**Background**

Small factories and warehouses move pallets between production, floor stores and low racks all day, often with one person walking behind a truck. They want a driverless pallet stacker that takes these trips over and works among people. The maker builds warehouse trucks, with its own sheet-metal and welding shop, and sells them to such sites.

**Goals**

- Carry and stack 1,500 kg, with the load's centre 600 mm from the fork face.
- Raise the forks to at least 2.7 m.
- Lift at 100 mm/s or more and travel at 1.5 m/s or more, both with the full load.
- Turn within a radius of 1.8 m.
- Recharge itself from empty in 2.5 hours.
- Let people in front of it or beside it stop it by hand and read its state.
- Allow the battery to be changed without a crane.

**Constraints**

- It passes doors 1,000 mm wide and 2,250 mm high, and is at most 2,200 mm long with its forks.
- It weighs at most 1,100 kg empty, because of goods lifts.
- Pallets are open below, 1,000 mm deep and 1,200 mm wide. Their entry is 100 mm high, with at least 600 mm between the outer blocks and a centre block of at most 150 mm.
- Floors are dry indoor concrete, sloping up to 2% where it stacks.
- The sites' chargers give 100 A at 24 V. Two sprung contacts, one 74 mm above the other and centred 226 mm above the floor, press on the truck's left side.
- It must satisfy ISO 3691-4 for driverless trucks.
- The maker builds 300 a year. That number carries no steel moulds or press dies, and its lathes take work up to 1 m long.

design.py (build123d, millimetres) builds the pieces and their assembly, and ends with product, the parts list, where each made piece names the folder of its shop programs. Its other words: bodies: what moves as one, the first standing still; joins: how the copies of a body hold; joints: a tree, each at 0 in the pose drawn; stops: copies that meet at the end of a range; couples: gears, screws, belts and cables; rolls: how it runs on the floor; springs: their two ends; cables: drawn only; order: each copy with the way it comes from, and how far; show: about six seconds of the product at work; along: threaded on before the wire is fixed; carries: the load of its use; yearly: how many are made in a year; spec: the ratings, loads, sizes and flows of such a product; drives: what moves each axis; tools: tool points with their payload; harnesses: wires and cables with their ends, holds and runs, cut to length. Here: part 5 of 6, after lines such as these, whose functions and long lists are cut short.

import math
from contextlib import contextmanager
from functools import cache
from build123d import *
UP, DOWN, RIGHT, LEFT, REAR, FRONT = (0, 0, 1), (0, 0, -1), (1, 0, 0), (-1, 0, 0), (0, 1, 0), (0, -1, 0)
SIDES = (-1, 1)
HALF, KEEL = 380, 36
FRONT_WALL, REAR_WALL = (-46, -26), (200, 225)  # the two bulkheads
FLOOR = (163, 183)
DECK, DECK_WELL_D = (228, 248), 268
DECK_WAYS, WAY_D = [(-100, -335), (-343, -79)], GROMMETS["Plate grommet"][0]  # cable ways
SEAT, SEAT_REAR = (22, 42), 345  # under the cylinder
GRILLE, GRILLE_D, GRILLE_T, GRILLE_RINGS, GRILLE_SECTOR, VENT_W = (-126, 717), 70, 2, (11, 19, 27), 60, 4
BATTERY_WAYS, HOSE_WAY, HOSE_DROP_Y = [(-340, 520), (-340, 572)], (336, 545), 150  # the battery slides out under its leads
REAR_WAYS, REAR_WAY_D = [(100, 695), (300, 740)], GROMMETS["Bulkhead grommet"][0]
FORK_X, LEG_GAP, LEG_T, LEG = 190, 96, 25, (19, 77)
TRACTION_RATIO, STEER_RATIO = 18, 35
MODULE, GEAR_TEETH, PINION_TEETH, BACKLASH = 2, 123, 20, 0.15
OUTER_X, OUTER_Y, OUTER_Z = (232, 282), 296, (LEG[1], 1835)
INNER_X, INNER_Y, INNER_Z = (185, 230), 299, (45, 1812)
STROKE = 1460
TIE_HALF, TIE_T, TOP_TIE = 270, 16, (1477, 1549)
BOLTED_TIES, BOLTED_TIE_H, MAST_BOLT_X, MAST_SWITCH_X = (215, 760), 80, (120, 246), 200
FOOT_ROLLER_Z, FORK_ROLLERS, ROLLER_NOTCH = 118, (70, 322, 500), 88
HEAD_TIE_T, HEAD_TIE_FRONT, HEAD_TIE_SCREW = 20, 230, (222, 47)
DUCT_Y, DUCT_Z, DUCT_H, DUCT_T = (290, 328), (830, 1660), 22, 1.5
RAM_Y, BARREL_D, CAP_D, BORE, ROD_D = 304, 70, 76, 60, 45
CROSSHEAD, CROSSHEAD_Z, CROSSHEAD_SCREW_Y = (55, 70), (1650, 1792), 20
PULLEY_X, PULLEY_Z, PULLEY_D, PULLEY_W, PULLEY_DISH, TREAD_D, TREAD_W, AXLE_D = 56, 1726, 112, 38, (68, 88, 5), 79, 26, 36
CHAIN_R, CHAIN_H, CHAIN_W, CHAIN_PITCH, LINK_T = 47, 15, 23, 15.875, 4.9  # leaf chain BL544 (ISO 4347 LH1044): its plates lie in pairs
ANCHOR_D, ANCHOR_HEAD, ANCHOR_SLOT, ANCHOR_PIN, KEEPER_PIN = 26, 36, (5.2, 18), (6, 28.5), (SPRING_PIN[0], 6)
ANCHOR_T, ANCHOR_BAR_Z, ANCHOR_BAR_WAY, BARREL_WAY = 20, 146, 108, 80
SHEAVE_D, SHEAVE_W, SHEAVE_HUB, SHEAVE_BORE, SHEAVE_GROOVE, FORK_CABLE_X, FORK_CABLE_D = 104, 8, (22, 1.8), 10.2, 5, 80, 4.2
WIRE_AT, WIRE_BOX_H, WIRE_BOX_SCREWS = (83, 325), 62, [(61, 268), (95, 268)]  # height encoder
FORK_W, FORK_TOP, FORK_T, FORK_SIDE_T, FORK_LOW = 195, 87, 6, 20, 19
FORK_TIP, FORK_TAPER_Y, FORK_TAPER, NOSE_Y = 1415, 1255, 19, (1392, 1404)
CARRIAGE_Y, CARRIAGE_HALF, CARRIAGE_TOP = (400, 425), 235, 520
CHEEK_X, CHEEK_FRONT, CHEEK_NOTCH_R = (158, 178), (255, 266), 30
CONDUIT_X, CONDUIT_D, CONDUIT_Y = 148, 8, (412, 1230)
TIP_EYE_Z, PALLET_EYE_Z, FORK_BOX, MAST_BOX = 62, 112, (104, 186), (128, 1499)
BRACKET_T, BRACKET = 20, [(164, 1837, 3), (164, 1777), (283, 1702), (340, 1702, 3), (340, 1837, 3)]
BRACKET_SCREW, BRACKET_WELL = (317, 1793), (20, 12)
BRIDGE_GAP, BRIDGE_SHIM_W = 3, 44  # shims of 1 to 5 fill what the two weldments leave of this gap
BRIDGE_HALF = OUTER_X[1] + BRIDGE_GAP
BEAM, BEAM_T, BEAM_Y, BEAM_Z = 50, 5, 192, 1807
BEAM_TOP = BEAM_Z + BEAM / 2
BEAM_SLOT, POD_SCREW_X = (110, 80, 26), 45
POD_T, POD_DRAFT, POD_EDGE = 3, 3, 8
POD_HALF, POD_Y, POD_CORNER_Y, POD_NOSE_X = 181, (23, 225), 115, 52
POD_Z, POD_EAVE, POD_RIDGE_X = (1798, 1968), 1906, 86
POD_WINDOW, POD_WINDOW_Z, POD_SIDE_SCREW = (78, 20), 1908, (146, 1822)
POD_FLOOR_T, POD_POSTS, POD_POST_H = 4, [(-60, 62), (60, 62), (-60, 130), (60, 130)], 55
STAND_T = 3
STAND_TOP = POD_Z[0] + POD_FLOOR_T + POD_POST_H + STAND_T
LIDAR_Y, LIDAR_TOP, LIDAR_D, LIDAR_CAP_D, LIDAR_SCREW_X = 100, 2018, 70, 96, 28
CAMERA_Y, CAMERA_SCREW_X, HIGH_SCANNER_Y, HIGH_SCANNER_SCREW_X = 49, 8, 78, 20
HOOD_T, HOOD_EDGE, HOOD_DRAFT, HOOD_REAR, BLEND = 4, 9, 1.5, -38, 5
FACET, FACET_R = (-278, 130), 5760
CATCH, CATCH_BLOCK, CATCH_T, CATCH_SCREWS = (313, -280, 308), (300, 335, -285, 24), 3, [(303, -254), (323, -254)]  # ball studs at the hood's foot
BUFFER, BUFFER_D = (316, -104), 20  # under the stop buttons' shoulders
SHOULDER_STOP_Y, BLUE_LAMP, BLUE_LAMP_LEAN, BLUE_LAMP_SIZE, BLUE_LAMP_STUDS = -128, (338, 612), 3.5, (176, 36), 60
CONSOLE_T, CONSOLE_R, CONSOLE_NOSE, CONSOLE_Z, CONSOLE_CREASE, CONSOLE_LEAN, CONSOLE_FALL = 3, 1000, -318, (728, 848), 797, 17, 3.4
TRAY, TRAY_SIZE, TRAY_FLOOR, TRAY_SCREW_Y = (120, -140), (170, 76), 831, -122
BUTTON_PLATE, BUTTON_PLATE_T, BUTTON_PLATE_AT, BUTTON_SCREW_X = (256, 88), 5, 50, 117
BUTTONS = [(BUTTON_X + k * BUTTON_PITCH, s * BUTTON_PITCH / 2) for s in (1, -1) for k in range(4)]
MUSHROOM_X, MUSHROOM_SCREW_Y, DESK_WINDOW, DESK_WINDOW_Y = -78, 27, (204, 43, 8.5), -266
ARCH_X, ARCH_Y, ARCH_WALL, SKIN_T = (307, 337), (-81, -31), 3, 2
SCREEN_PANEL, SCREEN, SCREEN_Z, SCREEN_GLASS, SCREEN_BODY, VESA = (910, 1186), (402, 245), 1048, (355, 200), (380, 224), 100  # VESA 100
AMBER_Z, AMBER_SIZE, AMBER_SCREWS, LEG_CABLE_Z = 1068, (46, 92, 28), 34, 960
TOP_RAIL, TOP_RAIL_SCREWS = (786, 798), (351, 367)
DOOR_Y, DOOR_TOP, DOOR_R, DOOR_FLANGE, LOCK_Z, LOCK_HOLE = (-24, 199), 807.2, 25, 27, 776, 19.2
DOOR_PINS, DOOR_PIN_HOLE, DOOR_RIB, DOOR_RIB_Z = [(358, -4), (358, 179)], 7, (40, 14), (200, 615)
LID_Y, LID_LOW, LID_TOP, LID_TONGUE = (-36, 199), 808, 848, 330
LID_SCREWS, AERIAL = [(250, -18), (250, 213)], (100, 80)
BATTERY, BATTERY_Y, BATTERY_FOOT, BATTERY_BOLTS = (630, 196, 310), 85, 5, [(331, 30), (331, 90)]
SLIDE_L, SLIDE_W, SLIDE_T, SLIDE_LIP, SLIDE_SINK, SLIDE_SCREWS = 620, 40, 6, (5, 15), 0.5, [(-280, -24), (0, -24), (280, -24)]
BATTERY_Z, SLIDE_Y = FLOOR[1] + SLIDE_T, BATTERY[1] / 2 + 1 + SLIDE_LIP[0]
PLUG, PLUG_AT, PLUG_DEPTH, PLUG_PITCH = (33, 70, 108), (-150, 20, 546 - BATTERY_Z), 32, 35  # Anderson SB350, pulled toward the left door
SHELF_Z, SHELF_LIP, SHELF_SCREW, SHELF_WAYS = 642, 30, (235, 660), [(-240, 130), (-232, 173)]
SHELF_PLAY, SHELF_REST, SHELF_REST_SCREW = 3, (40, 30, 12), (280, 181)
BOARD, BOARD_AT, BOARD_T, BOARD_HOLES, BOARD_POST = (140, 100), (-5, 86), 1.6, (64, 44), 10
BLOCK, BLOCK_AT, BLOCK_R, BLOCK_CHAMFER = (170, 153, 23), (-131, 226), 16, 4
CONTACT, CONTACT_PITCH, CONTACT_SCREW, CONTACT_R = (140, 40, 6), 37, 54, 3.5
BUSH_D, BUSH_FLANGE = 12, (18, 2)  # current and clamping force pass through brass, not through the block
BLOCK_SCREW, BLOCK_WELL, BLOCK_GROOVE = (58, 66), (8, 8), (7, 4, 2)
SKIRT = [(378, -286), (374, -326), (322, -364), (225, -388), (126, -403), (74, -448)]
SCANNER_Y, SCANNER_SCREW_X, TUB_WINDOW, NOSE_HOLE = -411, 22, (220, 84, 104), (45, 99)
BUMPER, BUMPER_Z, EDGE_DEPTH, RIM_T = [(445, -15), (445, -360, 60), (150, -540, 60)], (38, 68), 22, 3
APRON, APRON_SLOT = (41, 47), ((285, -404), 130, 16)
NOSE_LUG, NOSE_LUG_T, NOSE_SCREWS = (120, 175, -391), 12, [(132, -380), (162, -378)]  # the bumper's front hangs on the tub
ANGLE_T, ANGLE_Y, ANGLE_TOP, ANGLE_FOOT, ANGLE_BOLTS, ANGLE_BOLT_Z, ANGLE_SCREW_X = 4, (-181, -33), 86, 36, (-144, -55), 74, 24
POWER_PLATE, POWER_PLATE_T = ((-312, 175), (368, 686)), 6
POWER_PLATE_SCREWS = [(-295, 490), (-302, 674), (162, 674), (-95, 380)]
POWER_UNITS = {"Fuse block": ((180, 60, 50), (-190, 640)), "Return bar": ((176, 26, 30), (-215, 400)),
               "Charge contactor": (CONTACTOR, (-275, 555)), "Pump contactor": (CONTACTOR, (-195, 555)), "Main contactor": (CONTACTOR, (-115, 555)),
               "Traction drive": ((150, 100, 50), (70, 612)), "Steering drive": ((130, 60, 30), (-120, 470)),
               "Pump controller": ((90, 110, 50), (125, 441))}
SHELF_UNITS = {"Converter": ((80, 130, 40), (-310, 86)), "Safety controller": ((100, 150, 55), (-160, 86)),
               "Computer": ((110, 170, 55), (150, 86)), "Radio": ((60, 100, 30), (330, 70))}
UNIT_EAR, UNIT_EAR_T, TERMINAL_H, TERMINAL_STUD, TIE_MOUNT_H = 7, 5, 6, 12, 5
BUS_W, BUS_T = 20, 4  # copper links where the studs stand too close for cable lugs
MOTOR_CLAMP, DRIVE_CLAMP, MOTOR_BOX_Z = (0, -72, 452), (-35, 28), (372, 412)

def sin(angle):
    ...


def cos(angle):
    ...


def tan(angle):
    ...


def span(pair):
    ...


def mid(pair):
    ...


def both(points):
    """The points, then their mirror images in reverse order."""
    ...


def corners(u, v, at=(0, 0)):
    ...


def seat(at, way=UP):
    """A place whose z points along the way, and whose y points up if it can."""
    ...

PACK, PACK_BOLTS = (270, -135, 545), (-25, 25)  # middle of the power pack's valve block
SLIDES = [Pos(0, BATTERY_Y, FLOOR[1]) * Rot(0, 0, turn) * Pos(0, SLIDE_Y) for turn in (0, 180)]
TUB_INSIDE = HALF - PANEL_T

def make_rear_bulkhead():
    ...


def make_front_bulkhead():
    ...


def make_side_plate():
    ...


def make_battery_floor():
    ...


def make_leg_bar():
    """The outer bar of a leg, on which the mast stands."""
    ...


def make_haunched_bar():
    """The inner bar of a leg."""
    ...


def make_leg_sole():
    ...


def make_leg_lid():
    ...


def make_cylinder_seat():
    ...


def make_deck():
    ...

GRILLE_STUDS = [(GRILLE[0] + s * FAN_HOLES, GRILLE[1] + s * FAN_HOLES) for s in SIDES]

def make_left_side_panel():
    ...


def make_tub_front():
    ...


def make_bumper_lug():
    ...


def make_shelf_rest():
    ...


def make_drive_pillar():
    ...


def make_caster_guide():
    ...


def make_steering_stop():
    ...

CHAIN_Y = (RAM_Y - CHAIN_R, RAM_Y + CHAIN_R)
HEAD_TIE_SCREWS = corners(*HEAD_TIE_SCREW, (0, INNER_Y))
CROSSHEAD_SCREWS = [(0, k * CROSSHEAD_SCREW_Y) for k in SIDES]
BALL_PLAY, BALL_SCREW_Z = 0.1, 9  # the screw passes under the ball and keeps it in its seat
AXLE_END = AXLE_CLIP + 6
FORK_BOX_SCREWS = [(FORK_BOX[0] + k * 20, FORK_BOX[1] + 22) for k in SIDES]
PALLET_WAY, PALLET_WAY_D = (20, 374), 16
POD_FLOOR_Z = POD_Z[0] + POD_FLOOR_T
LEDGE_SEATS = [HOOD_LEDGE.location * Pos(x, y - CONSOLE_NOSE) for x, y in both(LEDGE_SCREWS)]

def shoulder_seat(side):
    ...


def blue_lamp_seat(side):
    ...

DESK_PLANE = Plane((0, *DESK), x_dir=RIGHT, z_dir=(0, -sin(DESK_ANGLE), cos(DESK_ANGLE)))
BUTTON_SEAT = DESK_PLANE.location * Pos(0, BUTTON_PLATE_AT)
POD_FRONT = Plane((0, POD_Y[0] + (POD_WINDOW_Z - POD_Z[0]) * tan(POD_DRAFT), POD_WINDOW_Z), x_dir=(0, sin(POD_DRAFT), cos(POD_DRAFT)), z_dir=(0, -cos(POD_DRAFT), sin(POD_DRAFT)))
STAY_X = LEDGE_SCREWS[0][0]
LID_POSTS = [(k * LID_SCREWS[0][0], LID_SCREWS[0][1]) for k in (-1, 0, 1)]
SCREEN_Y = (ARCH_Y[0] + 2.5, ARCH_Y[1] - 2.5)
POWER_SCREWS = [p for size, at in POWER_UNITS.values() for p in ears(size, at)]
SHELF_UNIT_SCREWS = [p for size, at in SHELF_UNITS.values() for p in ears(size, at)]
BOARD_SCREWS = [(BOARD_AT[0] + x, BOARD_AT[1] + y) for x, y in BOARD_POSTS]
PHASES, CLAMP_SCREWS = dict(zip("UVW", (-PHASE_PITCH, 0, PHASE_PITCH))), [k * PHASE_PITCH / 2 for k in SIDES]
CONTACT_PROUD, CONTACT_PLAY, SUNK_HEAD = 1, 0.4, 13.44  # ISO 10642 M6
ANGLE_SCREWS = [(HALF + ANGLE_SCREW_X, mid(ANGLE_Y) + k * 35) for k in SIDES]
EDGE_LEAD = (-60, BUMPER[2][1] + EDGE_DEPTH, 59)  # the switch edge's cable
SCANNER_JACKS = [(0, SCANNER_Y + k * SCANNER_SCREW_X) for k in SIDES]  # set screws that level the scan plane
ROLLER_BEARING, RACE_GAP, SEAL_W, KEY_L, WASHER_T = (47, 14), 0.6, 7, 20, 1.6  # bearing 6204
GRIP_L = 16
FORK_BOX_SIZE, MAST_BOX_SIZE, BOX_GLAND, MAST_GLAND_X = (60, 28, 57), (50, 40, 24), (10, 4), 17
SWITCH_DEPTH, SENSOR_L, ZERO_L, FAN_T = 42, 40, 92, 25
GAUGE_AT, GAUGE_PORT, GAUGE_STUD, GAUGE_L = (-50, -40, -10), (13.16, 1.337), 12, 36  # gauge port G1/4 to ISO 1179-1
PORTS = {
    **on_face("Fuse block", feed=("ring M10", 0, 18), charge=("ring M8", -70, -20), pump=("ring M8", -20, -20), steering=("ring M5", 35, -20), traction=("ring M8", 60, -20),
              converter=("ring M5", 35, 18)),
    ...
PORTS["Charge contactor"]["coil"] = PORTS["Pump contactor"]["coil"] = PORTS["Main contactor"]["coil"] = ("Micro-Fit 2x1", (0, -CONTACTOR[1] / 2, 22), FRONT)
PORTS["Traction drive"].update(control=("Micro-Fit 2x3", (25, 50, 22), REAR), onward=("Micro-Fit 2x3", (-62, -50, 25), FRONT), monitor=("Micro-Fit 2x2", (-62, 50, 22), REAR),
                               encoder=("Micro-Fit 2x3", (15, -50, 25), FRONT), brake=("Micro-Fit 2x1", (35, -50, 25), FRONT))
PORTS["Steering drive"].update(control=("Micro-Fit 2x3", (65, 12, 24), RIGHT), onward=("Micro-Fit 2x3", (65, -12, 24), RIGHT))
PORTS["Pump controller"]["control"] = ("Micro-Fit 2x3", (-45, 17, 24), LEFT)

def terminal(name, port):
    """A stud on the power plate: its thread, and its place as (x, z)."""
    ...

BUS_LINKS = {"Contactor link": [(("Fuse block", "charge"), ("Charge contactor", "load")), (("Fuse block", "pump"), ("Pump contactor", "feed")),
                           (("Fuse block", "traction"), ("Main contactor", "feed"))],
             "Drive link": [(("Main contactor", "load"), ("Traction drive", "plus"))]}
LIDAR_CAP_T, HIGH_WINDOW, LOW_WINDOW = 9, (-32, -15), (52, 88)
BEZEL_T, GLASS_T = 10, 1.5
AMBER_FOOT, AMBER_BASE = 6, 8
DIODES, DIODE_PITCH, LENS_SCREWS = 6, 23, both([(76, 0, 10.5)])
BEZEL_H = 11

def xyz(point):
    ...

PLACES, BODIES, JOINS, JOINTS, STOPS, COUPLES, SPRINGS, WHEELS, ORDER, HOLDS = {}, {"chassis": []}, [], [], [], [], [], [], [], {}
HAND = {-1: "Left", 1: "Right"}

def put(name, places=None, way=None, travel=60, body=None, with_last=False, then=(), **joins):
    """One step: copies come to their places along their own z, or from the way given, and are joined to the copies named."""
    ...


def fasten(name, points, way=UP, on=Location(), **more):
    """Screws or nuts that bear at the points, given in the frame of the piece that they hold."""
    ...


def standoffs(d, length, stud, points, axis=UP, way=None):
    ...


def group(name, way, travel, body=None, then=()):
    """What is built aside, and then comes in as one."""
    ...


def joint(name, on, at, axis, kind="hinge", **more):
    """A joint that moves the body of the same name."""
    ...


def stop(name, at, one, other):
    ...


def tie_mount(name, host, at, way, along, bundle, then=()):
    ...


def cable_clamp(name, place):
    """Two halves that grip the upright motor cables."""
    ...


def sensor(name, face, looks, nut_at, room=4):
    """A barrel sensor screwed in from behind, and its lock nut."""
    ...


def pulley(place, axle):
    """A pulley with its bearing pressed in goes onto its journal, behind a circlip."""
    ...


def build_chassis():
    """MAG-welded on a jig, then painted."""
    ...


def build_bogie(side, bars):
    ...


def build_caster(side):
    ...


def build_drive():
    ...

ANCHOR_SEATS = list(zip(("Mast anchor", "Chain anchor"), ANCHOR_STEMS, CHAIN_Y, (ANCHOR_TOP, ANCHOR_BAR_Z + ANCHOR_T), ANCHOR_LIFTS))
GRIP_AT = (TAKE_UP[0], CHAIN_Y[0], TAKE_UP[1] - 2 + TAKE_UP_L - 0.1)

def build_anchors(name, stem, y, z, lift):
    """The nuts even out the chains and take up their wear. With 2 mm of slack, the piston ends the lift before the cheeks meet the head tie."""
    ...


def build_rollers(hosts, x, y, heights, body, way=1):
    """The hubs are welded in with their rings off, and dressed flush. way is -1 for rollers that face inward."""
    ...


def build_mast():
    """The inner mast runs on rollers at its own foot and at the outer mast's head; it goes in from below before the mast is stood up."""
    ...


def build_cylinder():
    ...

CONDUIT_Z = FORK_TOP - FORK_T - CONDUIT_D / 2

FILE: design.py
def build_carriage():
    forks = joint("forks", "ram", (0, INNER_Y, FORK_ROLLERS[1]), UP, "slide", range=[0, STROKE])
    with group("carriage", UP, OUTER_Z[1], forks):
        plate = put("Carriage plate", Pos(0, CARRIAGE_Y[0]))
        for side in SIDES:
            middle = Pos(side * FORK_X, 0)
            with group(f"{HAND[side].lower()} fork", REAR, 80):
                top = put("Fork top", middle * Pos(0, 0, FORK_TOP - FORK_T), weld=plate)
                put("Fork conduit", seat((side * CONDUIT_X, CONDUIT_Y[0], CONDUIT_Z), REAR), DOWN, weld=top)  # tacked
                sides = [put(f"{HAND[k]} fork side", middle, (k, 0, 0), weld=top + plate)[0] for k in SIDES]
                put("Fork nose", middle * Pos(0, NOSE_Y[0]), DOWN, weld=top + sides)
        put("Anchor bar", Pos(0, 0, ANCHOR_BAR_Z), FRONT, weld=plate)
        cheeks = put("Carriage cheek", [Pos(side * mid(CHEEK_X), 0) for side in SIDES], FRONT, weld=plate)
        for side, cheek in zip(SIDES, cheeks):
            place = Pos(side * CHEEK_X[1], CARRIAGE_Y[0], ANCHOR_BAR_Z + ANCHOR_T / 2) * Rot(0, 90 - 90 * side, 0)
            put("Heel brace", place, FRONT, weld=[*plate, cheek, f"{HAND[side]} fork side-{(3 + side) // 2}"])
        build_rollers(cheeks, CHEEK_X[1], INNER_Y, FORK_ROLLERS, forks)
        for side in SIDES:
            sensor("Photocell", (side * FORK_X, NOSE_Y[1] + 2, TIP_EYE_Z), REAR, span(NOSE_Y) + 2)
            tie_mount(f"{HAND[side].lower()} heel", plate, (side * 146, CARRIAGE_Y[0], 205), FRONT, UP, 3.5)
        sensor("Photocell", (0, CARRIAGE_Y[1] + 2, PALLET_EYE_Z), REAR, span(CARRIAGE_Y) + 2)
        tie_mount("pallet", plate, (20, CARRIAGE_Y[0], 210), FRONT, UP, 3.5)
        tie_mount("carriage", plate, (-40, CARRIAGE_Y[0], 247), FRONT, RIGHT, 3.5)
        put("Fork box", seat((FORK_BOX[0], CARRIAGE_Y[0], FORK_BOX[1]), FRONT))
        fasten("Cap screw M5x12", [(x, CARRIAGE_Y[0] - 4, z) for x, z in FORK_BOX_SCREWS], FRONT)
        build_anchors(*ANCHOR_SEATS[1])
        fasten("Wire end", [(*WIRE_AT, ANCHOR_BAR_Z)], DOWN)
    stop(forks, 0, cheeks, ["Foot tie-1"])
    stop(forks, STROKE, cheeks, ["Head tie-1"])
    COUPLES.append({"follows": forks, "drive": "ram", "ratio": 1, "cable": True})


def build_mast_head():
    top = INNER_Z[1] + HEAD_TIE_T
    with group("mast head", UP, 200, "ram"):
        put("Crosshead", Pos(0, RAM_Y, CROSSHEAD_Z[0]))
        axle = put("Pulley axle", seat((0, RAM_Y, PULLEY_Z), RIGHT), travel=120)
        fasten("Set screw M8x12", [(0, RAM_Y + (AXLE_D - 0.04) / 2 + 12, PULLEY_Z)], REAR)
        for side in SIDES:
            pulley(seat((0, RAM_Y, PULLEY_Z), (side, 0, 0)), axle)
        sheave = seat((FORK_CABLE_X, RAM_Y, PULLEY_Z), RIGHT) * Pos(0, 0, -0.1)
        put("Cable sheave", sheave, body=joint("cable sheave", "ram", sheave.position, RIGHT))
        fasten("Sheave screw", [(AXLE_END, RAM_Y, PULLEY_Z)], RIGHT, travel=30)
        guard = put("Chain guard", Pos(0, RAM_Y, CROSSHEAD_Z[1]))
        put("Dowel 10x20", Pos(FORK_CABLE_X, RAM_Y, PULLEY_Z + SHEAVE_D / 2 + 2), press=guard)
        put("Head tie", Pos(0, 0, INNER_Z[1]))
        fasten("Cap screw M10x55", [(x, RAM_Y + y, top) for x, y in CROSSHEAD_SCREWS])
    fasten("Cap screw M8x35", [(*p, top) for p in HEAD_TIE_SCREWS], body="ram")
    fasten("Cap screw M8x25", [(0, RAM_Y + CROSSHEAD[1] / 2, CROSSHEAD_Z[0] + BALL_SCREW_Z)], REAR, body="ram")


def build_pod():
    outside = BRIDGE_HALF + BRACKET_T
    with group("bridge", UP, 150):
        beam = put("Bridge beam", Pos(0, BEAM_Y, BEAM_Z))
        brackets = [put(f"{HAND[side]} bridge bracket", Pos(side * BRIDGE_HALF, 0), (side, 0, 0), weld=beam)[0] for side in SIDES]
        put("Plate grommet", seat((outside, BEAM_Y, BEAM_Z), RIGHT), snap=brackets[1:])
    for side in SIDES:
        put("Bridge shim", Pos(side * (BRIDGE_HALF - BRIDGE_GAP / 2), 0), travel=140)
        fasten("Cap screw M12x25", [(side * (outside - BRACKET_WELL[1]), *BRACKET_SCREW)], (side, 0, 0))
    tie_mount("bracket", brackets[1:], (outside, 268, 1745), RIGHT, (0, cos(45), -sin(45)), 10)
    with group("pod", UP, 80):
        put("Pod floor")
        for name in ("High scanner", "High scanner window"):
            put(name, Pos(0, HIGH_SCANNER_Y, POD_Z[0] + HIGH_WINDOW[0] * name.endswith("window")), DOWN, with_last=name.endswith("window"))
        fasten("Cap screw M3x10", both([(HIGH_SCANNER_SCREW_X, HIGH_SCANNER_Y, POD_FLOOR_Z)]))
        standoffs(4, POD_POST_H, 0, [(*p, POD_FLOOR_Z) for p in POD_POSTS])
        fasten("Button screw M4x10", [(*p, POD_Z[0]) for p in POD_POSTS], DOWN)
        with group("lidar", UP, 60):
            put("Lidar stand", Pos(0, 0, STAND_TOP - STAND_T))
            put("Lidar", Pos(0, LIDAR_Y, STAND_TOP))
            fasten("Cap screw M5x12", both([(LIDAR_SCREW_X, LIDAR_Y, STAND_TOP - STAND_T)]), DOWN)
            put("Camera", Pos(0, CAMERA_Y, STAND_TOP))
            fasten("Cap screw M3x8", both([(CAMERA_SCREW_X, CAMERA_Y, STAND_TOP - STAND_T)]), DOWN)
        fasten("Button screw M4x10", [(*p, STAND_TOP) for p in POD_POSTS])
    fasten("Button screw M5x10", both([(POD_SCREW_X, BEAM_Y, BEAM_TOP + POD_FLOOR_T)]))


def build_bumper():
    with group("bumper", FRONT, 400):
        apron = put("Bumper apron", Pos(0, 0, APRON[0]))
        rim = put("Bumper rim", Pos(0, 0, BUMPER_Z[0]), weld=apron)
        with group("skirt", UP, 60):
            wall = put("Skirt wall", weld=apron)
            put("Skirt ledge", weld=wall + put("Skirt brow", weld=wall))
        put("Skirt grommet", seat((EDGE_LEAD[0], SKIRT[-1][1], EDGE_LEAD[2]), FRONT), travel=20, snap=wall)
        put("Switch edge", glue=rim)
        put("Low scanner", Pos(0, SCANNER_Y, APRON[1]), REAR, 100)
        put("Low scanner window", Pos(0, SCANNER_Y, APRON[1]), with_last=True)
        fasten("Cap screw M4x12", both([(SCANNER_SCREW_X, SCANNER_Y, APRON[0])]), DOWN)
        fasten("Set screw M5x8", [(*p, APRON[1] - 8) for p in SCANNER_JACKS], DOWN)
        for side in SIDES:
            put(f"{HAND[side]} bumper angle")
        fasten("Button screw M6x10", both([(*p, APRON[1] + ANGLE_T) for p in ANGLE_SCREWS]))
    for side in SIDES:
        fasten("Bolt M8x16", [(side * (HALF + ANGLE_T), y, ANGLE_BOLT_Z) for y in ANGLE_BOLTS], (side, 0, 0))
    fasten("Button screw M6x16", [(*p, APRON[0]) for p in both(NOSE_SCREWS)], DOWN)


def build_charging_block():
    flank, face = seat((-HALF, *BLOCK_AT), LEFT), BLOCK[2] + CONTACT_PROUD
    posts = [(*p, -BUSH_FLANGE[1]) for p in corners(CONTACT_SCREW, CONTACT_PITCH)]
    with group("charging block", LEFT, 60):
        put("Charging block", flank)
        put("Contact bush", [flank * Pos(x, y) for x, y, _ in posts], RIGHT)
        put("Charging plate", [flank * Pos(0, k * CONTACT_PITCH, face) for k in SIDES])
        fasten("Sunk screw M6x35", [(x, y, face) for x, y, _ in posts], on=flank)
        fasten("Nut M6", posts[1:3], DOWN, flank)
        standoffs(6, 30, 10, [(flank * Pos(x, y, z - 30)).position for x, y, z in posts[::3]], LEFT, RIGHT)  # the cables' terminals
        fasten("Nut M6", [(x, y, z - 34) for x, y, z in posts[::3]], DOWN, flank)  # they clamp the cables' lugs
    fasten("Cap screw M4x20", [(*p, BLOCK[2] - BLOCK_WELL[1]) for p in corners(*BLOCK_SCREW)], on=flank)


PLATE_FACE = FRONT_WALL[0] - POWER_PLATE_T

def build_electrics():
    for side, name in zip(SIDES, ("Sounder", "Fan")):
        grille = seat((side * TUB_INSIDE, *GRILLE), (-side, 0, 0))
        put(name, grille, travel=32, then=[(0, 0, 200)])
        if name == "Fan":
            put("Fan rotor", grille, with_last=True)
        fasten("Nut M4", [(side * (TUB_INSIDE - FAN_T), *p) for p in GRILLE_STUDS], (-side, 0, 0), travel=8)
    put("Power pack", Pos(PACK), FRONT, 450)
    fasten("Bolt M10x30", [(PACK[0] + x, FRONT_WALL[1], PACK[2]) for x in PACK_BOLTS], REAR)
    fasten("Pressure sensor", [GAUGE_AT], LEFT, Pos(PACK))
    for at in SLIDES:
        put("Battery slide", at)
        fasten("Sunk screw M6x16", [(*p, SLIDE_T - SLIDE_SINK) for p in SLIDE_SCREWS], on=at)
    with group("control shelf", (0, 0.4, 1), 4, then=[(800, 0, 0)]):
        shelf = put("Control shelf")
        fasten("Clinch nut M4", [(*p, SHELF_Z - SKIN_T) for p in SHELF_UNIT_SCREWS], DOWN, press=shelf)
        put("Board standoff", [Pos(*p, SHELF_Z - SKIN_T) for p in BOARD_SCREWS], DOWN, press=shelf)
        put("Shelf grommet", [Pos(*p, SHELF_Z) for p in SHELF_WAYS], snap=shelf)
        for name, (_, at) in SHELF_UNITS.items():
            put(name, Pos(*at, SHELF_Z))
        fasten("Button screw M4x10", [(*p, SHELF_Z + UNIT_EAR_T) for p in SHELF_UNIT_SCREWS])
        put("Signal board", Pos(*BOARD_AT, SHELF_Z + BOARD_POST))
        fasten("Cap screw M3x8", [(*p, SHELF_Z + BOARD_POST + BOARD_T) for p in BOARD_SCREWS])
    fasten("Button screw M6x12", both([(SHELF_SCREW[0], FRONT_WALL[1] + SKIN_T, SHELF_SCREW[1])]), REAR)
    fasten("Button screw M6x12", both([(*SHELF_REST_SCREW, SHELF_Z)]))
    with group("power plate", UP, 340):
        plate = put("Power plate", Pos(0, FRONT_WALL[0]))
        for name, (_, (x, z)) in POWER_UNITS.items():
            put(name, seat((x, PLATE_FACE, z), FRONT))
        fasten("Button screw M4x10", [(x, PLATE_FACE - UNIT_EAR_T, z) for x, z in POWER_SCREWS], FRONT)
        (*_, depth), (x, z) = POWER_UNITS["Traction drive"]
        cable_clamp("drive clamp", seat((x, PLATE_FACE, z), FRONT) * Pos(*DRIVE_CLAMP, depth))
        for name, pairs in BUS_LINKS.items():
            for pair in pairs:
                studs = [(d, Vector(at.X, PLATE_FACE - depth - TERMINAL_H, at.Y)) for d, at in (terminal(*stud) for stud in pair)]
                put(name, Plane(studs[0][1], x_dir=studs[1][1] - studs[0][1], z_dir=FRONT).location, travel=20)
                for d, at in studs:
                    fasten(f"Nut M{d}", [at - (0, BUS_T, 0)], FRONT)
        tie_mount("steered leads", plate, (162, PLATE_FACE, 600), FRONT, UP, 8)
        tie_mount("plate top", plate, (-33, PLATE_FACE, 620), FRONT, UP, 11)
        tie_mount("plate foot", plate, (-33, PLATE_FACE, 385), FRONT, UP, 9)
        tie_mount("converter return", plate, (-296, PLATE_FACE, 640), FRONT, UP, 5)
        tie_mount("pump feed", plate, (0, PLATE_FACE, 497), FRONT, (cos(20), 0, -sin(20)), 12)
    fasten("Cap screw M6x16", [(x, PLATE_FACE, z) for x, z in POWER_PLATE_SCREWS], FRONT, travel=400)
    for side in SIDES:
        with group(f"{HAND[side].lower()} catch", UP, 100):
            catch = put("Hood catch", Pos(side * CATCH[0], 0))
            put("Catch grommet", seat((side * CATCH[0], *CATCH[1:]), FRONT), snap=catch)
    fasten("Button screw M6x12", [(*p, DECK[1] + CATCH_T) for p in both(CATCH_SCREWS)])
    tie_mount("deck front", ["Deck-1"], (-215, -270, DECK[1]), UP, REAR, 9, [(0, -400, 0)])
    tie_mount("deck rear", ["Deck-1"], (-215, -130, DECK[1]), UP, REAR, 9, [(0, -400, 0)])


def build_battery():
    """It passes the left door of the wired truck, with the plug swung out of the doorway on its leads."""
    put("Battery", Pos(0, BATTERY_Y, BATTERY_Z), LEFT, 760)
    for side in SIDES:
        put("Foot spacer", [Pos(side * x, y, FLOOR[1]) for x, y in BATTERY_BOLTS], (side, 0, 0))
        fasten("Bolt M8x25", [(side * x, y, BATTERY_Z + BATTERY_FOOT) for x, y in BATTERY_BOLTS], then=[(side * 80, 0, 0)])
    put("Battery plug", Pos(0, BATTERY_Y, BATTERY_Z) * seat(PLUG_AT, LEFT), travel=PLUG_DEPTH + 8, press=["Battery-1"])


def build_arch():
    screen = seat((0, SCREEN_Y[0], SCREEN_Z), FRONT)
    with group("arch", UP, 100):
        rail = put("Top rail", Pos(0, 0, TOP_RAIL[0]))
        put("Hood stay", [Pos(side * STAY_X, 0) for side in SIDES], FRONT, weld=rail)
        legs = put("Arch leg", [Pos(side * mid(ARCH_X), mid(ARCH_Y), TOP_RAIL[1]) * Rot(0, 0, 90 - 90 * side) for side in SIDES], weld=rail)
        face = put("Screen panel", way=FRONT, weld=legs)
        cap = put("Arch cap", Pos(0, mid(ARCH_Y)), weld=legs)
        for k in SIDES:
            put("Arch header", Pos(0, mid(ARCH_Y) + k * (span(ARCH_Y) - SKIN_T) / 2), (0, k, 0), weld=legs + cap)
        put("Leg grommet", seat((ARCH_X[0], mid(ARCH_Y), LEG_CABLE_Z), LEFT), snap=legs[1:])
        put("Touchscreen", screen)
        put("Screen glass", screen * Pos(0, 0, BEZEL_T - 2), with_last=True, glue=["Touchscreen-1"])
        put("Screen back", Pos(0, SCREEN_Y[1]), REAR)
        fasten("Button screw M4x10", [(*p, -span(SCREEN_Y) - SKIN_T) for p in corners(VESA / 2, VESA / 2)], DOWN, screen)
        for side in SIDES:
            tie_mount(f"{HAND[side].lower()} rail", rail, (side * 215, -50, TOP_RAIL[0]), DOWN, RIGHT, 7)
        tie_mount("console", rail, (-110, -100, TOP_RAIL[0]), DOWN, REAR, 8)
        put("Hood buffer", [Pos(*p, TOP_RAIL[1]) for p in both([BUFFER])], travel=14)
        standoffs(6, 30, 10, both([(TRAY[0], TRAY_SCREW_Y, TOP_RAIL[1])]))
        standoffs(6, LID_TOP - SKIN_T - TOP_RAIL[1], 10, [(*p, TOP_RAIL[1]) for p in LID_POSTS])
    fasten("Cap screw M8x25", both([(x, mid(FRONT_WALL), TOP_RAIL[1]) for x in TOP_RAIL_SCREWS]))


CONTROLS = [("Push button", "Green cap"), *[("Selector", "Selector knob")] * 3,
            ("Push button", "Green cap"), ("Push button", "Yellow cap"), ("Key switch", "Switch key"), ("Push button", "White cap")]
CONTROL_COPIES = []


def build_covers():
    with group("pod shell", UP, 230):
        put("Pod window", POD_FRONT.location * Pos(0, 0, -POD_T), REAR, 20, glue=put("Pod shell"))
    for side in SIDES:
        fasten("Button screw M4x10", [(side * (POD_HALF - (POD_SIDE_SCREW[1] - 4 - POD_Z[0]) * tan(POD_DRAFT)), *POD_SIDE_SCREW)], (side, 0, 0))
    put("Lidar cap", Pos(0, LIDAR_Y, LIDAR_TOP - LIDAR_CAP_T))
    with group("hood", FRONT, 400):
        hood = put("Hood")
        for side in SIDES:
            put("Hood block", Pos(0, 0, CATCH[2]) * Rot(0, 90 - 90 * side, 0), REAR, glue=hood)
            put("Ball stud", seat((side * CATCH[0], CATCH_BLOCK[2], CATCH[2]), REAR), snap=[f"Catch grommet-{(3 + side) // 2}"])
            put("Blue lamp", blue_lamp_seat(side))
            put("Blue lens", blue_lamp_seat(side), with_last=True)
            fasten("Button screw M3x10", LENS_SCREWS, on=blue_lamp_seat(side))
            fasten("Nut M4", both([(BLUE_LAMP_STUDS, 0, -HOOD_T - BLUE_LAMP_STUDS**2 / 2 / FACET_R - 0.03)]), DOWN, blue_lamp_seat(side), travel=10)
            put("Shoulder stop", shoulder_seat(side))
            put("Shoulder stop head", shoulder_seat(side) * Pos(0, 0, 6), with_last=True)
            fasten("Thin nut M16x1", [(0, 0, -HOOD_T)], DOWN, shoulder_seat(side), travel=22)
    put("Large washer", LEDGE_SEATS, travel=15)
    put("Button screw M6x12", [at * Pos(0, 0, WASHER_T) for at in LEDGE_SEATS], travel=15)
    for side in SIDES:
        lamp = seat((side * ARCH_X[1], mid(ARCH_Y), AMBER_Z), (side, 0, 0))
        put("Amber lamp", lamp)
        fasten("Cap screw M3x10", [(0, k * AMBER_SCREWS, AMBER_FOOT) for k in SIDES], on=lamp)
    with group("console", UP, 50, then=[(0, -400, 0)]):
        put("Console")
        face = BUTTON_SEAT * Pos(0, 0, BUTTON_PLATE_T)
        with group("controls", DESK_PLANE.z_dir, 60):
            put("Button plate", BUTTON_SEAT)
            for (switch, knob), at in zip(CONTROLS, BUTTONS):
                CONTROL_COPIES.extend(put(switch, face * Pos(*at)))
                put(knob, face * Pos(*at, BEZEL_H), with_last=True)
            fasten("Switch nut", [(*p, 0) for p in BUTTONS], DOWN, BUTTON_SEAT, travel=SWITCH_DEPTH)
            put("Mushroom stop", face * Pos(MUSHROOM_X, 0), -DESK_PLANE.z_dir)
            fasten("Button screw M4x12", [(MUSHROOM_X, k * MUSHROOM_SCREW_Y, 0) for k in SIDES], on=face)
            put("Mushroom", face * Pos(MUSHROOM_X, 0, 8))
        fasten("Button screw M4x12", both([(BUTTON_SCREW_X, 0, 0)]), on=face)
        fasten("Nut M4", both([(BUTTON_SCREW_X, 0, -CONSOLE_T)]), DOWN, BUTTON_SEAT)
    fasten("Large washer", both([(TRAY[0], TRAY_SCREW_Y, TRAY_FLOOR)]))
    fasten("Button screw M6x12", both([(TRAY[0], TRAY_SCREW_Y, TRAY_FLOOR + WASHER_T)]))
    for side in SIDES:
        with group(f"{HAND[side].lower()} door", UP, span(FLOOR) + 2, then=[(side * 60, 0, 0)]):
            place = Pos(side * HALF, mid(DOOR_Y)) * Rot(0, 0, 90 - 90 * side)
            door = put("Battery door", place)
            put("Door rib", place * Pos(-SKIN_T, 0, DOOR_RIB_Z[0]), (-side, 0, 0), weld=door)
            put("Weld pin", [seat((side * x, y, FLOOR[1]), DOWN) for x, y in DOOR_PINS], weld=door)
            lock = seat((side * HALF, mid(DOOR_Y), LOCK_Z), (side, 0, 0))
            put("Cam lock", lock)
            put("Lock plug", lock, with_last=True)
            fasten("Lock nut", [(0, 0, -SKIN_T)], DOWN, lock)
            put("Lock cam", lock, (-side, 0, 0))
    with group("lid", UP, 50, then=[(0, 10, 0), (900, 0, 0)]):
        put("Battery lid")
        put("Aerial", Pos(*AERIAL, LID_TOP))
        fasten("Thin nut M12x1", [(*AERIAL, LID_TOP - SKIN_T)], DOWN)
    fasten("Button screw M6x12", [(*p, LID_TOP) for p in LID_POSTS + both(LID_SCREWS[1:])])


leg_bars = build_chassis()
for hand_side, leg in zip(SIDES, (leg_bars[:2], leg_bars[2:])):
    build_bogie(hand_side, leg)
    build_caster(hand_side)
build_drive()
build_mast()
build_cylinder()
build_carriage()
build_mast_head()
build_pod()
build_bumper()
build_charging_block()
build_electrics()
build_battery()
build_arch()
build_covers()


# ---------------------------------------------------------------- wiring

# The board fuses four rails: +24V for the drives' logic and itself, +24S for the safety controller, +24C for the computer, +24F for lamps and sensors
BUS, SAFETY_BUS, COMPUTER_BUS, FIELD_BUS = (f"+24{rail} GND CANH CANL" for rail in "VSCF")
ENABLE, FIELD_SELECT = "ENABLE1 ENABLE2", "SET1 SET2 SET3 SET4"  # two of the four lines are high: six fields
# Sockets with unlike pins take unlike plugs; a dash is an empty way
SOCKETS = {"J1": "VIN GND", "J2": f"{SAFETY_BUS} {ENABLE}", "J3": COMPUTER_BUS, "J4": f"{BUS} {ENABLE} - -", "J5": "KEY1 KEY2 KEY3 KEY4 GND KEY5 KEY6 KEY7 KEY8 GND",
           "J6": "+24F BLUE_L +24F AMBER_L +24F SOUNDER", "J7": "+24F BLUE_R +24F AMBER_R +24F FAN", "J8": "+24F GND TIP_L TIP_R PALLET", "J9": FIELD_BUS, "J10": FIELD_BUS,
           "J11": "+24F CHARGE"}
SINGLE_ROW = ("J2", "J8")  # Micro-Fit 1x6 and 1x5, whose leads fit no lamp socket
COLOURS = {"+": "red", "VIN": "red", "GND": "blue", "-": "black", "CANH": "yellow", "CANL": "green", "ENABLE": "orange", "STOP": "violet"}
HARNESSES = []
CUT_LIST = {  # the free length of each stretch, in the order of the runs
    "Battery plus": [475], "Battery minus": [415], "Pressure sensor": [205],
    "Pump feed": [200, 120], "Traction return": [285], "Pump return": [222], "Pump motor 1": [220], "Pump motor 2": [205], "Charge plus": [300],
    "Charge minus": [210], "Steering feed": [125], "Steering return": [74], "Converter feed": [220], "Converter return": [280, 165], "Lift hose": [1075],
    "Phase U": [40, 430, 29], "Phase V": [40, 430, 29], "Phase W": [40, 430, 29], "Steered leads": [460, 440, 130, 165], "Traction bus": [265],
    "Steering bus": [105], "Pump bus": [125], "Steering motor": [90], "Steering encoder": [115],
    "Front loom": [100, 155, 175, 205, 120, 100, 145, 295, 145, 35, 115, 95, 185, 265, 155, 320, 220, 125, 225], "Lowering valve": [210],
    "Left loom": [215, 150, 60, 65, 385, 125, 125, 330], "Right loom": [220, 420, 60, 65, 385, 140, 125, 340],
    "Console loom": [215, 170, 295, 52, 52, 95, 115, 145, 185, 225, 135, 160, 195, 235], "Screen cable": [250, 260], "Control supply": [320],
    "Safety link": [150], "Computer link": [135], "Battery data": [470], "Radio cable": [225], "Aerial cable": [350], "Height encoder": [285, 230, 280],
    "Mast switches": [245, 275, 100, 310, 215, 105], "Mast loom": [445, 105, 165, 1210, 330, 130, 195, 165], "Fork sensors": [135, 221, 221, 221, 335],
    "Left fork tip": [155, 813, 155, 145, 185], "Right fork tip": [155, 813, 155, 105], "Pallet sensor": [125, 115],
}


def end(copy, port="lead", leaves=None, stacked=0):
    """A wire's end on a unit's port. A ring terminal leaves its stud sideways, and may lie on another."""
    name, _, number = copy.rpartition("-")
    place, (by, at, way) = PLACES[name][int(number) - 1], PORTS[name][port]
    mouth = Plane(place * seat(at, way) * Pos(0, 0, 3 * stacked))
    if leaves:
        return {"on": copy, "by": by, "at": xyz(mouth.origin), "out": xyz(Vector(leaves).normalized()), "row": xyz(mouth.z_dir)}
    keyed = {"keyed": "coding pins", "fitted_in_place": True} if by.startswith("pluggable") else {"keyed": "colour ring"} if by.startswith(("Micro", "JST", "M8")) else {}
    return {"on": copy, "by": by, "at": xyz(mouth.origin), "out": xyz(mouth.z_dir), "row": xyz(mouth.x_dir), **keyed}


def socket(ref, **more):
    return {"board": "Signal board-1", "ref": ref, "keyed": "colour and lead length", **more}


def harness(name, after, ends, runs, links, breakouts=(), cover=None):
    """links: (end, end, nets, wire size or kind of cable, amps). Each net takes the next free pin of a unit, and its own pin of the board."""
    lengths, pins, wires, cables, laid = iter(CUT_LIST.get(name, ())), {key: [] for key in ends}, [], [], []

    def pin(key, net):
        taken = pins[key]
        if "ref" in ends[key]:
            taken.append(next(k for k, n in enumerate(SOCKETS[ends[key]["ref"]].split(), 1) if n == net and k not in taken))
            return str(taken[-1])
        taken += [net] * (net not in taken)
        return str(taken.index(net) + 1)

    for a, b, nets, kind, amps in links:
        cores = [[net, pin(a, net), pin(b, net), next((c for mark, c in COLOURS.items() if mark in net), "white"), amps] for net in nets.split()]
        if isinstance(kind, str):
            wires += [[net, f"{a}.{p}", f"{b}.{q}", f"{kind} {colour}", amps] for net, p, q, colour, _ in cores]
        else:
            cables.append({"kind": kind[0], "d": kind[1], "from": a, "to": b, **({"cores": cores} if cores else {"amps": amps} if amps else {})})
    for run in runs:
        via = [x for stop_at in run[:-1] for x in ([stop_at, next(lengths, 0)] if isinstance(stop_at, str) else [xyz(stop_at)])] + run[-1:]
        laid.append({"via": via, "cover": cover} if cover and (run[-1] not in ends or len(runs) == 1) else via)
    holds = {key: HOLDS[key] for run in runs for key in run if key in HOLDS} | {key: {"at": xyz(at), "along": xyz(along)} for key, at, along in breakouts}
    HARNESSES.append({"name": name, "after": after, "ends": ends, "holds": holds, "runs": laid, "wires": wires, "cables": cables})


def cable(name, after, a, way, b, nets, kind, amps=0.1, cover=None):
    harness(name, after, {"a": a, "b": b}, [["a", *way, "b"]], [("a", "b", nets, kind, amps)], cover=cover)


TRUNK, PUMP, HEAVY, PHASE, STEER, BRANCH = (f"{area} mm2 silicone" for area in (120, 50, 35, 25, 6, 4))
SIGNAL, DRIVE_BUS, MONITOR, SCANNER_CABLE = "AWG22", ("6x0.25 screened twisted cable", 6.1), ("4x0.14 screened twisted cable", 4.4), ("8x0.14 cable", 4.9)
BUS_CABLE, SENSOR_CABLE, USB, ETHERNET = ("4x0.25 twisted cable", 4.6), ("3x0.14 cable", 3.2), ("USB cable", 4), ("Cat6", 4.5)
OPEN, ARCH_ON, HOOD_ON, CONSOLE_ON = HOLDS["deck rear"]["tie"], "@arch", "@hood", "@console"


def wire_power():
    bar, main, lift, charge, fuses = "Return bar-1", "Main contactor-1", "Pump contactor-1", "Charge contactor-1", "Fuse block-1"
    traction, pump, steering = "Traction drive-1", "Pump controller-1", "Steering drive-1"
    low, high = ((x, mid(FRONT_WALL), z) for x, z in BATTERY_WAYS)
    for name, a, way, b, net, size, amps in [
        ("Battery plus", end("Battery plug-1", "plus"), [(-320, 85, 566), high, (-340, -100, 615), (-265, -110, 658)], end(fuses, "feed", LEFT), "BAT+", TRUNK, 309),
        ("Battery minus", end("Battery plug-1", "minus"), [(-320, 85, 526), low, (-338, -90, 478), (-315, -90, 446)], end(bar, "battery", (-cos(40), 0, sin(40))), "BAT-", TRUNK, 309),
        ("Pump feed", end(lift, "load", (1, 0, -1)), [(-95, -108, 518), "pump feed"], end(pump, "plus", (-1, 0, 1)), "HOIST+", PUMP, 160),
        ("Traction return", end(bar, "drives", (3, 0, 1)), [(-30, -85, 430), (25, -88, 490)], end(traction, "minus", DOWN), "BAT-", HEAVY, 120),
        ("Pump return", end(bar, "drives", (4, 0, -1), 1), [(-20, -100, 385)], end(pump, "minus", LEFT), "BAT-", PUMP, 160),
        ("Pump motor 1", end(pump, "M1", UP), [(150, -135, 560)], end("Power pack-1", "M1", DOWN), "PUMP+", PUMP, 160),
        ("Pump motor 2", end(pump, "M2", UP), [(180, -115, 570)], end("Power pack-1", "M2", DOWN), "PUMP-", PUMP, 160),
        ("Charge plus", end("Standoff M6x30-2", "stud", UP), [(-320, -150, 410)], end(charge, "feed", DOWN), "PLATE+", HEAVY, 100),
        ("Charge minus", end("Standoff M6x30-1", "stud", UP), [(*DECK_WAYS[1], DECK[1])], end(bar, "charge", DOWN), "BAT-", HEAVY, 100),
        ("Steering feed", end(fuses, "steering", DOWN), [(-155, -100, 555)], end(steering, "plus", UP), "STEER+", STEER, 20),
        ("Steering return", end(bar, "steering", UP), [(-212, -90, 448)], end(steering, "minus", LEFT), "BAT-", STEER, 20),
        ("Converter feed", end(fuses, "converter", UP), [(-175, -80, 705), (-250, -10, 700)], end("Converter-1", "plus", (1, -1, 0)), "CONTROL+", BRANCH, 9),
        ("Converter return", end(bar, "converter", UP), [(-235, -80, 555), (-250, -66, 598), "converter return", (-305, -45, 708)], end("Converter-1", "minus", FRONT), "BAT-", BRANCH, 9),
    ]:
        cable(name, OPEN, a, way, b, net, size, amps)
    cable("Lift hose", OPEN, end("Power pack-1", "oil"), [(336, 60, 545), (336, 150, 450), (336, 150, 175), (250, 122, 100), (130, 110, 90), (20, 140, 62)],
          end("Burst valve-1", "oil"), "", ("hydraulic hose DN6, 225 bar", 13), 0)


def wire_drives():
    """The steered unit's leads are gripped on both sides of the joint, and take the steering in open loops over its axis."""
    traction, steering = "Traction drive-1", "Steering drive-1"
    for phase, x in PHASES.items():
        way = [f"motor clamp {phase}", (x + 10, -262, 600), (x + 25, -175, 715), f"drive clamp {phase}"]
        cable(f"Phase {phase}", OPEN, end("Traction motor-1", phase), way, end(traction, phase, UP), phase, PHASE, 107)
    harness("Steered leads", OPEN, {"brake": end("Brake-1"), "encoder": end("Traction encoder-1"), "brake out": end(traction, "brake"), "encoder in": end(traction, "encoder")},
            [["brake", (45, -215, 660), (115, -120, 735), "steered leads"], ["encoder", (25, -185, 680), (105, -110, 740), "steered leads"],
             ["steered leads", (135, -70, 530), "brake out"], ["steered leads", (125, -70, 518), "encoder in"]],
            [("brake", "brake out", "BRAKE+ BRAKE-", ("2x0.5 robot cable", 4.6), 1.3), ("encoder", "encoder in", "+5V 0V SIN REFSIN COS REFCOS", ("6x0.14 screened robot cable", 5), 0.1)])
    for name, a, way, b in (("Traction bus", socket("J4"), [(0, 10, 735), (70, -50, 735)], traction), ("Steering bus", end(traction, "onward"), [], steering),
                            ("Pump bus", end(steering, "onward"), [], "Pump controller-1")):
        cable(name, OPEN, a, way, end(b, "control"), f"{BUS} {ENABLE}", DRIVE_BUS, 0.5)
    cable("Steering motor", OPEN, end("Steering motor-1", "power"), [], end(steering, "motor"), "SU SV SW", "2.5 mm2 silicone", 18)
    cable("Steering encoder", OPEN, end("Steering motor-1", "encoder"), [], end(steering, "encoder"), "+5V 0V DA DB", ("4x0.14 twisted cable", 3.8))


def wire_body():
    safety = "Safety controller-1"
    HOLDS["tub"] = {"by": "glue", "on": "Tub front-1", "at": [-95, -363, 170], "along": list(DOWN)}
    harness("Front loom", OPEN,
            {"board": socket("J11"), "safety": end(safety, "front"), "fields": end(safety, "scanner"), "motion": end(safety, "motion"),
             "speed": end("Traction drive-1", "monitor"), "angle": end("Steering drive-1", "monitor"),
             "main": end("Main contactor-1", "coil"), "lift": end("Pump contactor-1", "coil"), "charge": end("Charge contactor-1", "coil"),
             "zero": end("Zero switch-1"), "scanner": end("Low scanner-1", "data"), "edge": end("Switch edge-1", "contact") | {"fitted_in_place": True}},
            [["board", (-20, 30, 705), "top"], ["safety", (-90, 20, 745), "top"], ["fields", (-85, 40, 750), "top"], ["motion", (-80, 60, 755), "top"],
             ["top", (-33, -58, 690), "plate top", "middle", "plate foot", (-40, -54, 345), (-120, -60, 280), "deck rear", "deck front", "nose"],
             ["top", (-22, -55, 728), (4, -72, 712), "speed"], ["middle", (-80, -70, 512), "main"], ["middle", (-120, -70, 508), "lift"], ["middle", (-185, -70, 508), "charge"],
             ["middle", (-25, -115, 465), "angle"], ["nose", (-190, -335, 330), (-110, -340, 385), "zero"],
             ["nose", (-150, -342, 262), (*DECK_WAYS[0], 238), "tub", (-98, -372, 105), "scanner"], ["tub", (-85, -370, 90), (-60, -430, 60), "edge"]],
            [("board", "charge", "+24F CHARGE", SIGNAL, 0.2), ("safety", "main", "MAIN+ MAIN-", SIGNAL, 0.2), ("safety", "lift", "COIL+ COIL-", SIGNAL, 0.2),
             ("motion", "speed", "SIN REFSIN COS REFCOS", MONITOR, 0.01), ("motion", "angle", "DA DB 0V SCREEN", MONITOR, 0.01),
             ("fields", "scanner", f"+24S GND FIELD1 FIELD2 {FIELD_SELECT}", SCANNER_CABLE, 0.2),
             ("safety", "edge", "EDGE1 EDGE2", SIGNAL, 0.01), ("safety", "zero", "+24S GND ZERO", SENSOR_CABLE, 0.02)],
            [("top", (-33, -20, 710), FRONT), ("middle", (-33, -60, 525), DOWN), ("nose", (-215, -305, 258), FRONT)], "braid")
    cable("Lowering valve", OPEN, end("Power pack-1", "valve"), [(175, -190, 510)], end("Pump controller-1", "valve"), "VALVE+ VALVE-", "0.75 mm2", 1.2)
    cable("Pressure sensor", OPEN, end("Pressure sensor-1"), [(135, -185, 490)], end("Pump controller-1", "pressure"), "+24P 0V PRESSURE", SENSOR_CABLE, 0.02)
    for side, ref, grille, shoulder in ((-1, "J6", "Sounder", "left"), (1, "J7", "Fan", "right")):
        n, letter, rail = (3 + side) // 2, HAND[side][0], f"{shoulder} rail"
        harness(f"{HAND[side]} loom", HOOD_ON,
                {"board": socket(ref, fitted_in_place=True), "safety": end(safety, shoulder), "blue": end(f"Blue lamp-{n}", "supply"), "amber": end(f"Amber lamp-{n}", "supply"),
                 "grille": end(f"{grille}-1", "supply"), "stop": end(f"Shoulder stop-{n}", "contact")},
                [["board", (side * 70, 20, 740), "inner"], ["safety", (-130, 40, 755) if side > 0 else (-150, 20, 760), "inner"], ["inner", rail, "outer"],
                 ["outer", (side * 322, -56, 790), (side * 322, -56, 1050), "amber"], ["outer", (side * 335, -115, 775), "grille"],
                 ["outer", (side * 325, -120, 778), "stop"], ["outer", (side * 300, -120, 768), (side * 310, -235, 700), "blue"]],
                [("board", "blue", f"+24F BLUE_{letter}", "AWG24", 0.13), ("board", "amber", f"+24F AMBER_{letter}", "AWG24", 0.13),
                 ("board", "grille", f"+24F {grille.upper()}", "AWG24", 0.13), ("safety", "stop", "TEST1 STOP1 TEST2 STOP2", "AWG24", 0.02)],
                [("inner", (side * 160, -50, 775), (side, 0, 0)), ("outer", (side * 275, -52, 772), (side, 0, 0))], "braid")
    keys = {f"key {k}": end(copy, "contact") for k, copy in enumerate(CONTROL_COPIES, 1)}
    inputs = [k for k, (switch, _) in enumerate(CONTROLS, 1) if switch != "Key switch"]  # the key switches the converter, and with it the truck, on and off
    harness("Console loom", CONSOLE_ON,
            {"board": socket("J5"), "safety": end(safety, "console"), "converter": end("Converter-1", "enable"), "stop": end("Mushroom stop-1", "contact"), **keys},
            [["board", (-30, 20, 750), "rear"], ["safety", (-160, 30, 745), "rear"], ["converter", (-290, 60, 740), (-150, -5, 770), "rear"], ["rear", "console", "desk"],
             ["desk", "stop"], *[["desk", key] for key in keys]],
            [*[("board", f"key {k}", f"KEY{k}", "AWG24", 0.01) for k in inputs],
             *[("board" if k in (1, 5) else f"key {before}", f"key {k}", "GND", "AWG26", 0.01) for before, k in zip([0, *inputs], inputs)],
             ("converter", f"key {CONTROL_COPIES.index('Key switch-1') + 1}", "ON1 ON2", "AWG24", 0.01), ("safety", "stop", "TEST1 STOP1 TEST2 STOP2", "AWG24", 0.02)],
            [("rear", (-110, -50, 772), FRONT), ("desk", (-105, -150, 775), FRONT)], "braid")
    HOLDS["arch leg"] = {"by": "tape", "on": "Arch leg-2", "at": [mid(ARCH_X), ARCH_Y[1] - ARCH_WALL - 2.5, TOP_RAIL[1] + 25], "along": list(UP)}
    cable("Screen cable", ARCH_ON, end("Computer-1", "screen"), [(230, 10, 760), (300, -30, 755), "arch leg", (324, -50, 930), (300, -56, 965)],
          end("Touchscreen-1", "data"), "", USB, 2.4)


def wire_shelf():
    cable("Control supply", OPEN, end("Converter-1", "output"), [(-250, 120, 735), (-110, 120, 735)], socket("J1"), "VIN GND", "1 mm2", 5.6)
    cable("Safety link", OPEN, socket("J2"), [(-95, 95, 735)], end("Safety controller-1", "link"), f"{SAFETY_BUS} {ENABLE}", SIGNAL, 1, "twisted")
    cable("Computer link", OPEN, socket("J3"), [(85, 86, 735)], end("Computer-1", "link"), COMPUTER_BUS, "0.5 mm2", 2.8, "twisted")
    cable("Battery data", OPEN, end("Battery-1", "data"), [(*SHELF_WAYS[0], SHELF_Z), (-235, 150, 720), (-160, 175, 740), (-50, 150, 720)], socket("J10"), FIELD_BUS, BUS_CABLE)
    cable("Radio cable", OPEN, end("Computer-1", "radio"), [(250, 76, 765)], end("Radio-1", "network"), "", ETHERNET, 0.3)
    cable("Aerial cable", CONSOLE_ON, end("Radio-1", "aerial"), [(280, 150, 750), (170, 150, 780)], end("Aerial-1"), "", ("coax", 2.8), 0)

def wire_mast():
    safety, duct = "Safety controller-1", (OUTER_X[1] + DUCT_H / 2, mid(DUCT_Y))
    x, z = REAR_WAYS[0]
    cable("Height encoder", OPEN, end("Height encoder-1"), [(x, 256, 215), "wall low", "wall high", (x, 215, z), (60, 160, 715)], socket("J9"), FIELD_BUS, BUS_CABLE)
    harness("Mast switches", "@control shelf", {"safety": end(safety, "mast"), "left": end("Mast switch-1"), "right": end("Mast switch-2")},
            [["safety", (-215, 165, 735), (*SHELF_WAYS[1], SHELF_Z), "bay top", "bay left", (-MAST_SWITCH_X, 187, 230), "left"],
             ["bay top", "bay middle", "bay right", (MAST_SWITCH_X, 187, 230), "right"]],
            [("safety", "left", "+24S GND RAISED1", SENSOR_CABLE, 0.02), ("safety", "right", "+24S_2 GND_2 RAISED2", SENSOR_CABLE, 0.02)])
    harness("Mast loom", OPEN,
            {"safety": end(safety, "pod"), "network": end("Computer-1", "lidar"), "usb": end("Computer-1", "camera"),
             "lidar": end("Lidar-1", "data"), "camera": end("Camera-1", "data"), "scanner": end("High scanner-1", "data")},
            [["safety", (-60, 140, 790), "bay"], ["network", "bay"], ["usb", (160, 135, 780), "bay"],
             ["bay", (300, 212, 745), (295, 290, 780), (*duct, 860), (*duct, 1640), "bracket", (315, 220, 1790), (283, 192, 1807), (170, 192, 1807), "pod"],
             ["pod", (112, 130, 1882), "lidar"], ["pod", (75, 95, 1910), "camera"], ["pod", (50, 155, 1850), "scanner"]],
            [("network", "lidar", "", ETHERNET, 0.4), ("usb", "camera", "", USB, 0.6), ("safety", "scanner", f"+24S GND FIELD3 FIELD4 {FIELD_SELECT}", SCANNER_CABLE, 0.15)],
            [("bay", (245, 140, 780), RIGHT), ("pod", (92, 188, 1850), (-0.5, -0.3, 0.8))], "ties")
    for k, height in enumerate((1450, 1230, 1010, 790), 1):
        HOLDS[f"barrel {k}"] = {"by": "tape", "on": "Barrel-1", "at": [BARREL_D / 2 + 2.4, RAM_Y, height], "along": list(DOWN)}
    cable("Fork sensors", OPEN, end("Mast box-1"), [(90, 300, 1505), *[f"barrel {k}" for k in range(1, 5)], (x, 240, z + 8), (x, 190, z + 8), (55, 140, 725)], socket("J8"),
          "+24F GND TIP_L TIP_R PALLET", ("5x0.14 cable", FORK_CABLE_D))
    for side, across in zip(SIDES, ([(-125, 393, 245), "carriage", (70, 385, 275)], [(137, 387, 258)])):
        hand, x = HAND[side].lower(), side * CONDUIT_X
        for key, y in zip(("in", "out"), (CONDUIT_Y[1] - 3, CONDUIT_Y[0] + 3)):  # sealant at the conduit's ends
            HOLDS[f"conduit {key}"] = {"by": "glue", "on": f"Fork conduit-{(3 + side) // 2}", "at": [x, y, CONDUIT_Z], "along": list(FRONT)}
        way = [(side * 168, 1300, 70), "conduit in", "conduit out", (x, 384, 100), f"{hand} heel", *across]
        plug = end("Fork box-1", hand) | {"fitted_in_place": True}
        cable(f"{HAND[side]} fork tip", "Fork box-1", end(f"Photocell-{(3 + side) // 2}"), way, plug, f"+24F GND TIP_{hand[0].upper()}", SENSOR_CABLE, 0.03)
    cable("Pallet sensor", "Fork box-1", end("Photocell-3"), [(*PALLET_WAY, 155), "pallet", (58, 386, 256)], end("Fork box-1", "pallet"), "+24F GND PALLET", SENSOR_CABLE, 0.03)


wire_power()
wire_drives()
wire_body()
wire_shelf()
wire_mast()


# ---------------------------------------------------------------- the product


def reeved(x, d, finish, fixed, moving):
    """From fixed points, over the mast head, to the carriage at this height."""
    front, rear = CHAIN_Y
    way = [*[("chassis", *p) for p in fixed], ("ram", (x, front, PULLEY_Z), UP), ("ram", (x, RAM_Y, PULLEY_Z + CHAIN_R), REAR),
           ("ram", (x, rear, PULLEY_Z), DOWN), ("forks", (x, rear, moving), DOWN)]
    return {"d": d, "finish": finish, "through": [[body, xyz(at), list(heading)] for body, at, heading in way]}


CHAIN_ENDS = [z + lift + ANCHOR_PIN[1] + CHAIN_PITCH for *_, z, lift in ANCHOR_SEATS]
STRANDS = [side * PULLEY_X + k * (CHAIN_W - CHAIN_H) / 2 for side in SIDES for k in (-1, 0, 1)]
CHAINS = [reeved(x, CHAIN_H, "steel", [((x, CHAIN_Y[0], CHAIN_ENDS[0]), UP)], CHAIN_ENDS[1]) for x in STRANDS]
# Five cores of 0.14 join mast box and fork box. The spring keeps 5 to 18 N on them, and the loop behind its grip gives 45 mm for the chains' stretch and wear.
BOX_TOPS = [at[1] + size[1] / 2 + BOX_GLAND[1] for at, size in ((MAST_BOX, MAST_BOX_SIZE), (FORK_BOX, FORK_BOX_SIZE))]
SLACK_LOOP = [((MAST_BOX[0] + MAST_GLAND_X, CHAIN_Y[0], BOX_TOPS[0]), UP), ((MAST_BOX[0], CHAIN_Y[0], TOP_TIE[1]), LEFT),
              ((GRIP_AT[0] + 20, CHAIN_Y[0], BOX_TOPS[0] + 6), LEFT), (Vector(GRIP_AT) + (0, 0, GRIP_L), UP)]
FORK_CABLE = reeved(FORK_CABLE_X, FORK_CABLE_D, "black rubber", SLACK_LOOP, BOX_TOPS[1])
DRAW_WIRE = {"d": 1, "finish": "steel", "through": [["chassis", [*WIRE_AT, SEAT[1] + WIRE_BOX_H + 8], list(UP)], ["forks", [*WIRE_AT, ANCHOR_BAR_Z - 10], list(UP)]]}

PAYLOAD, LOAD_CENTRE = 1500, 600
MOTOR_NM, STEER_NM, MOTOR_RPM, RELIEF_BAR = 8, 1.27, 3000, 150
STEER_GEARING = STEER_RATIO * GEAR_TEETH / PINION_TEETH
RAM_PEAK = round(RELIEF_BAR / 10 * math.pi * BORE**2 / 4, -3)

if __name__ == "__main__":
    assembly = Compound(children=[
        *[at * make_leg_bar() for at in PLACES["Leg bar"]],  # Leg bar
        *[at * make_haunched_bar() for at in PLACES["Haunched bar"]],  # Haunched bar
        *[at * make_leg_sole() for at in PLACES["Leg sole"]],  # Leg sole
        *[at * make_leg_lid() for at in PLACES["Leg lid"]],  # Leg lid
        *[at * make_rear_bulkhead() for at in PLACES["Rear bulkhead"]],  # Rear bulkhead
        *[at * make_cylinder_seat() for at in PLACES["Cylinder seat"]],  # Cylinder seat
        *[at * make_battery_floor() for at in PLACES["Battery floor"]],  # Battery floor
        *[at * make_front_bulkhead() for at in PLACES["Front bulkhead"]],  # Front bulkhead
        *[at * make_side_plate() for at in PLACES["Side plate"]],  # Side plate
        *[at * make_shelf_rest() for at in PLACES["Shelf rest"]],  # Shelf rest
        *[at * make_deck() for at in PLACES["Deck"]],  # Deck
        *[at * make_drive_pillar() for at in PLACES["Drive pillar"]],  # Drive pillar
        *[at * make_caster_guide() for at in PLACES["Caster guide"]],  # Caster guide
        *[at * make_steering_stop() for at in PLACES["Steering stop"]],  # Steering stop
        *[at * make_tub_front() for at in PLACES["Tub front"]],  # Tub front
        *[at * make_bumper_lug() for at in PLACES["Bumper lug"]],  # Bumper lug
        *[at * make_left_side_panel() for at in PLACES["Left side panel"]],  # Left side panel
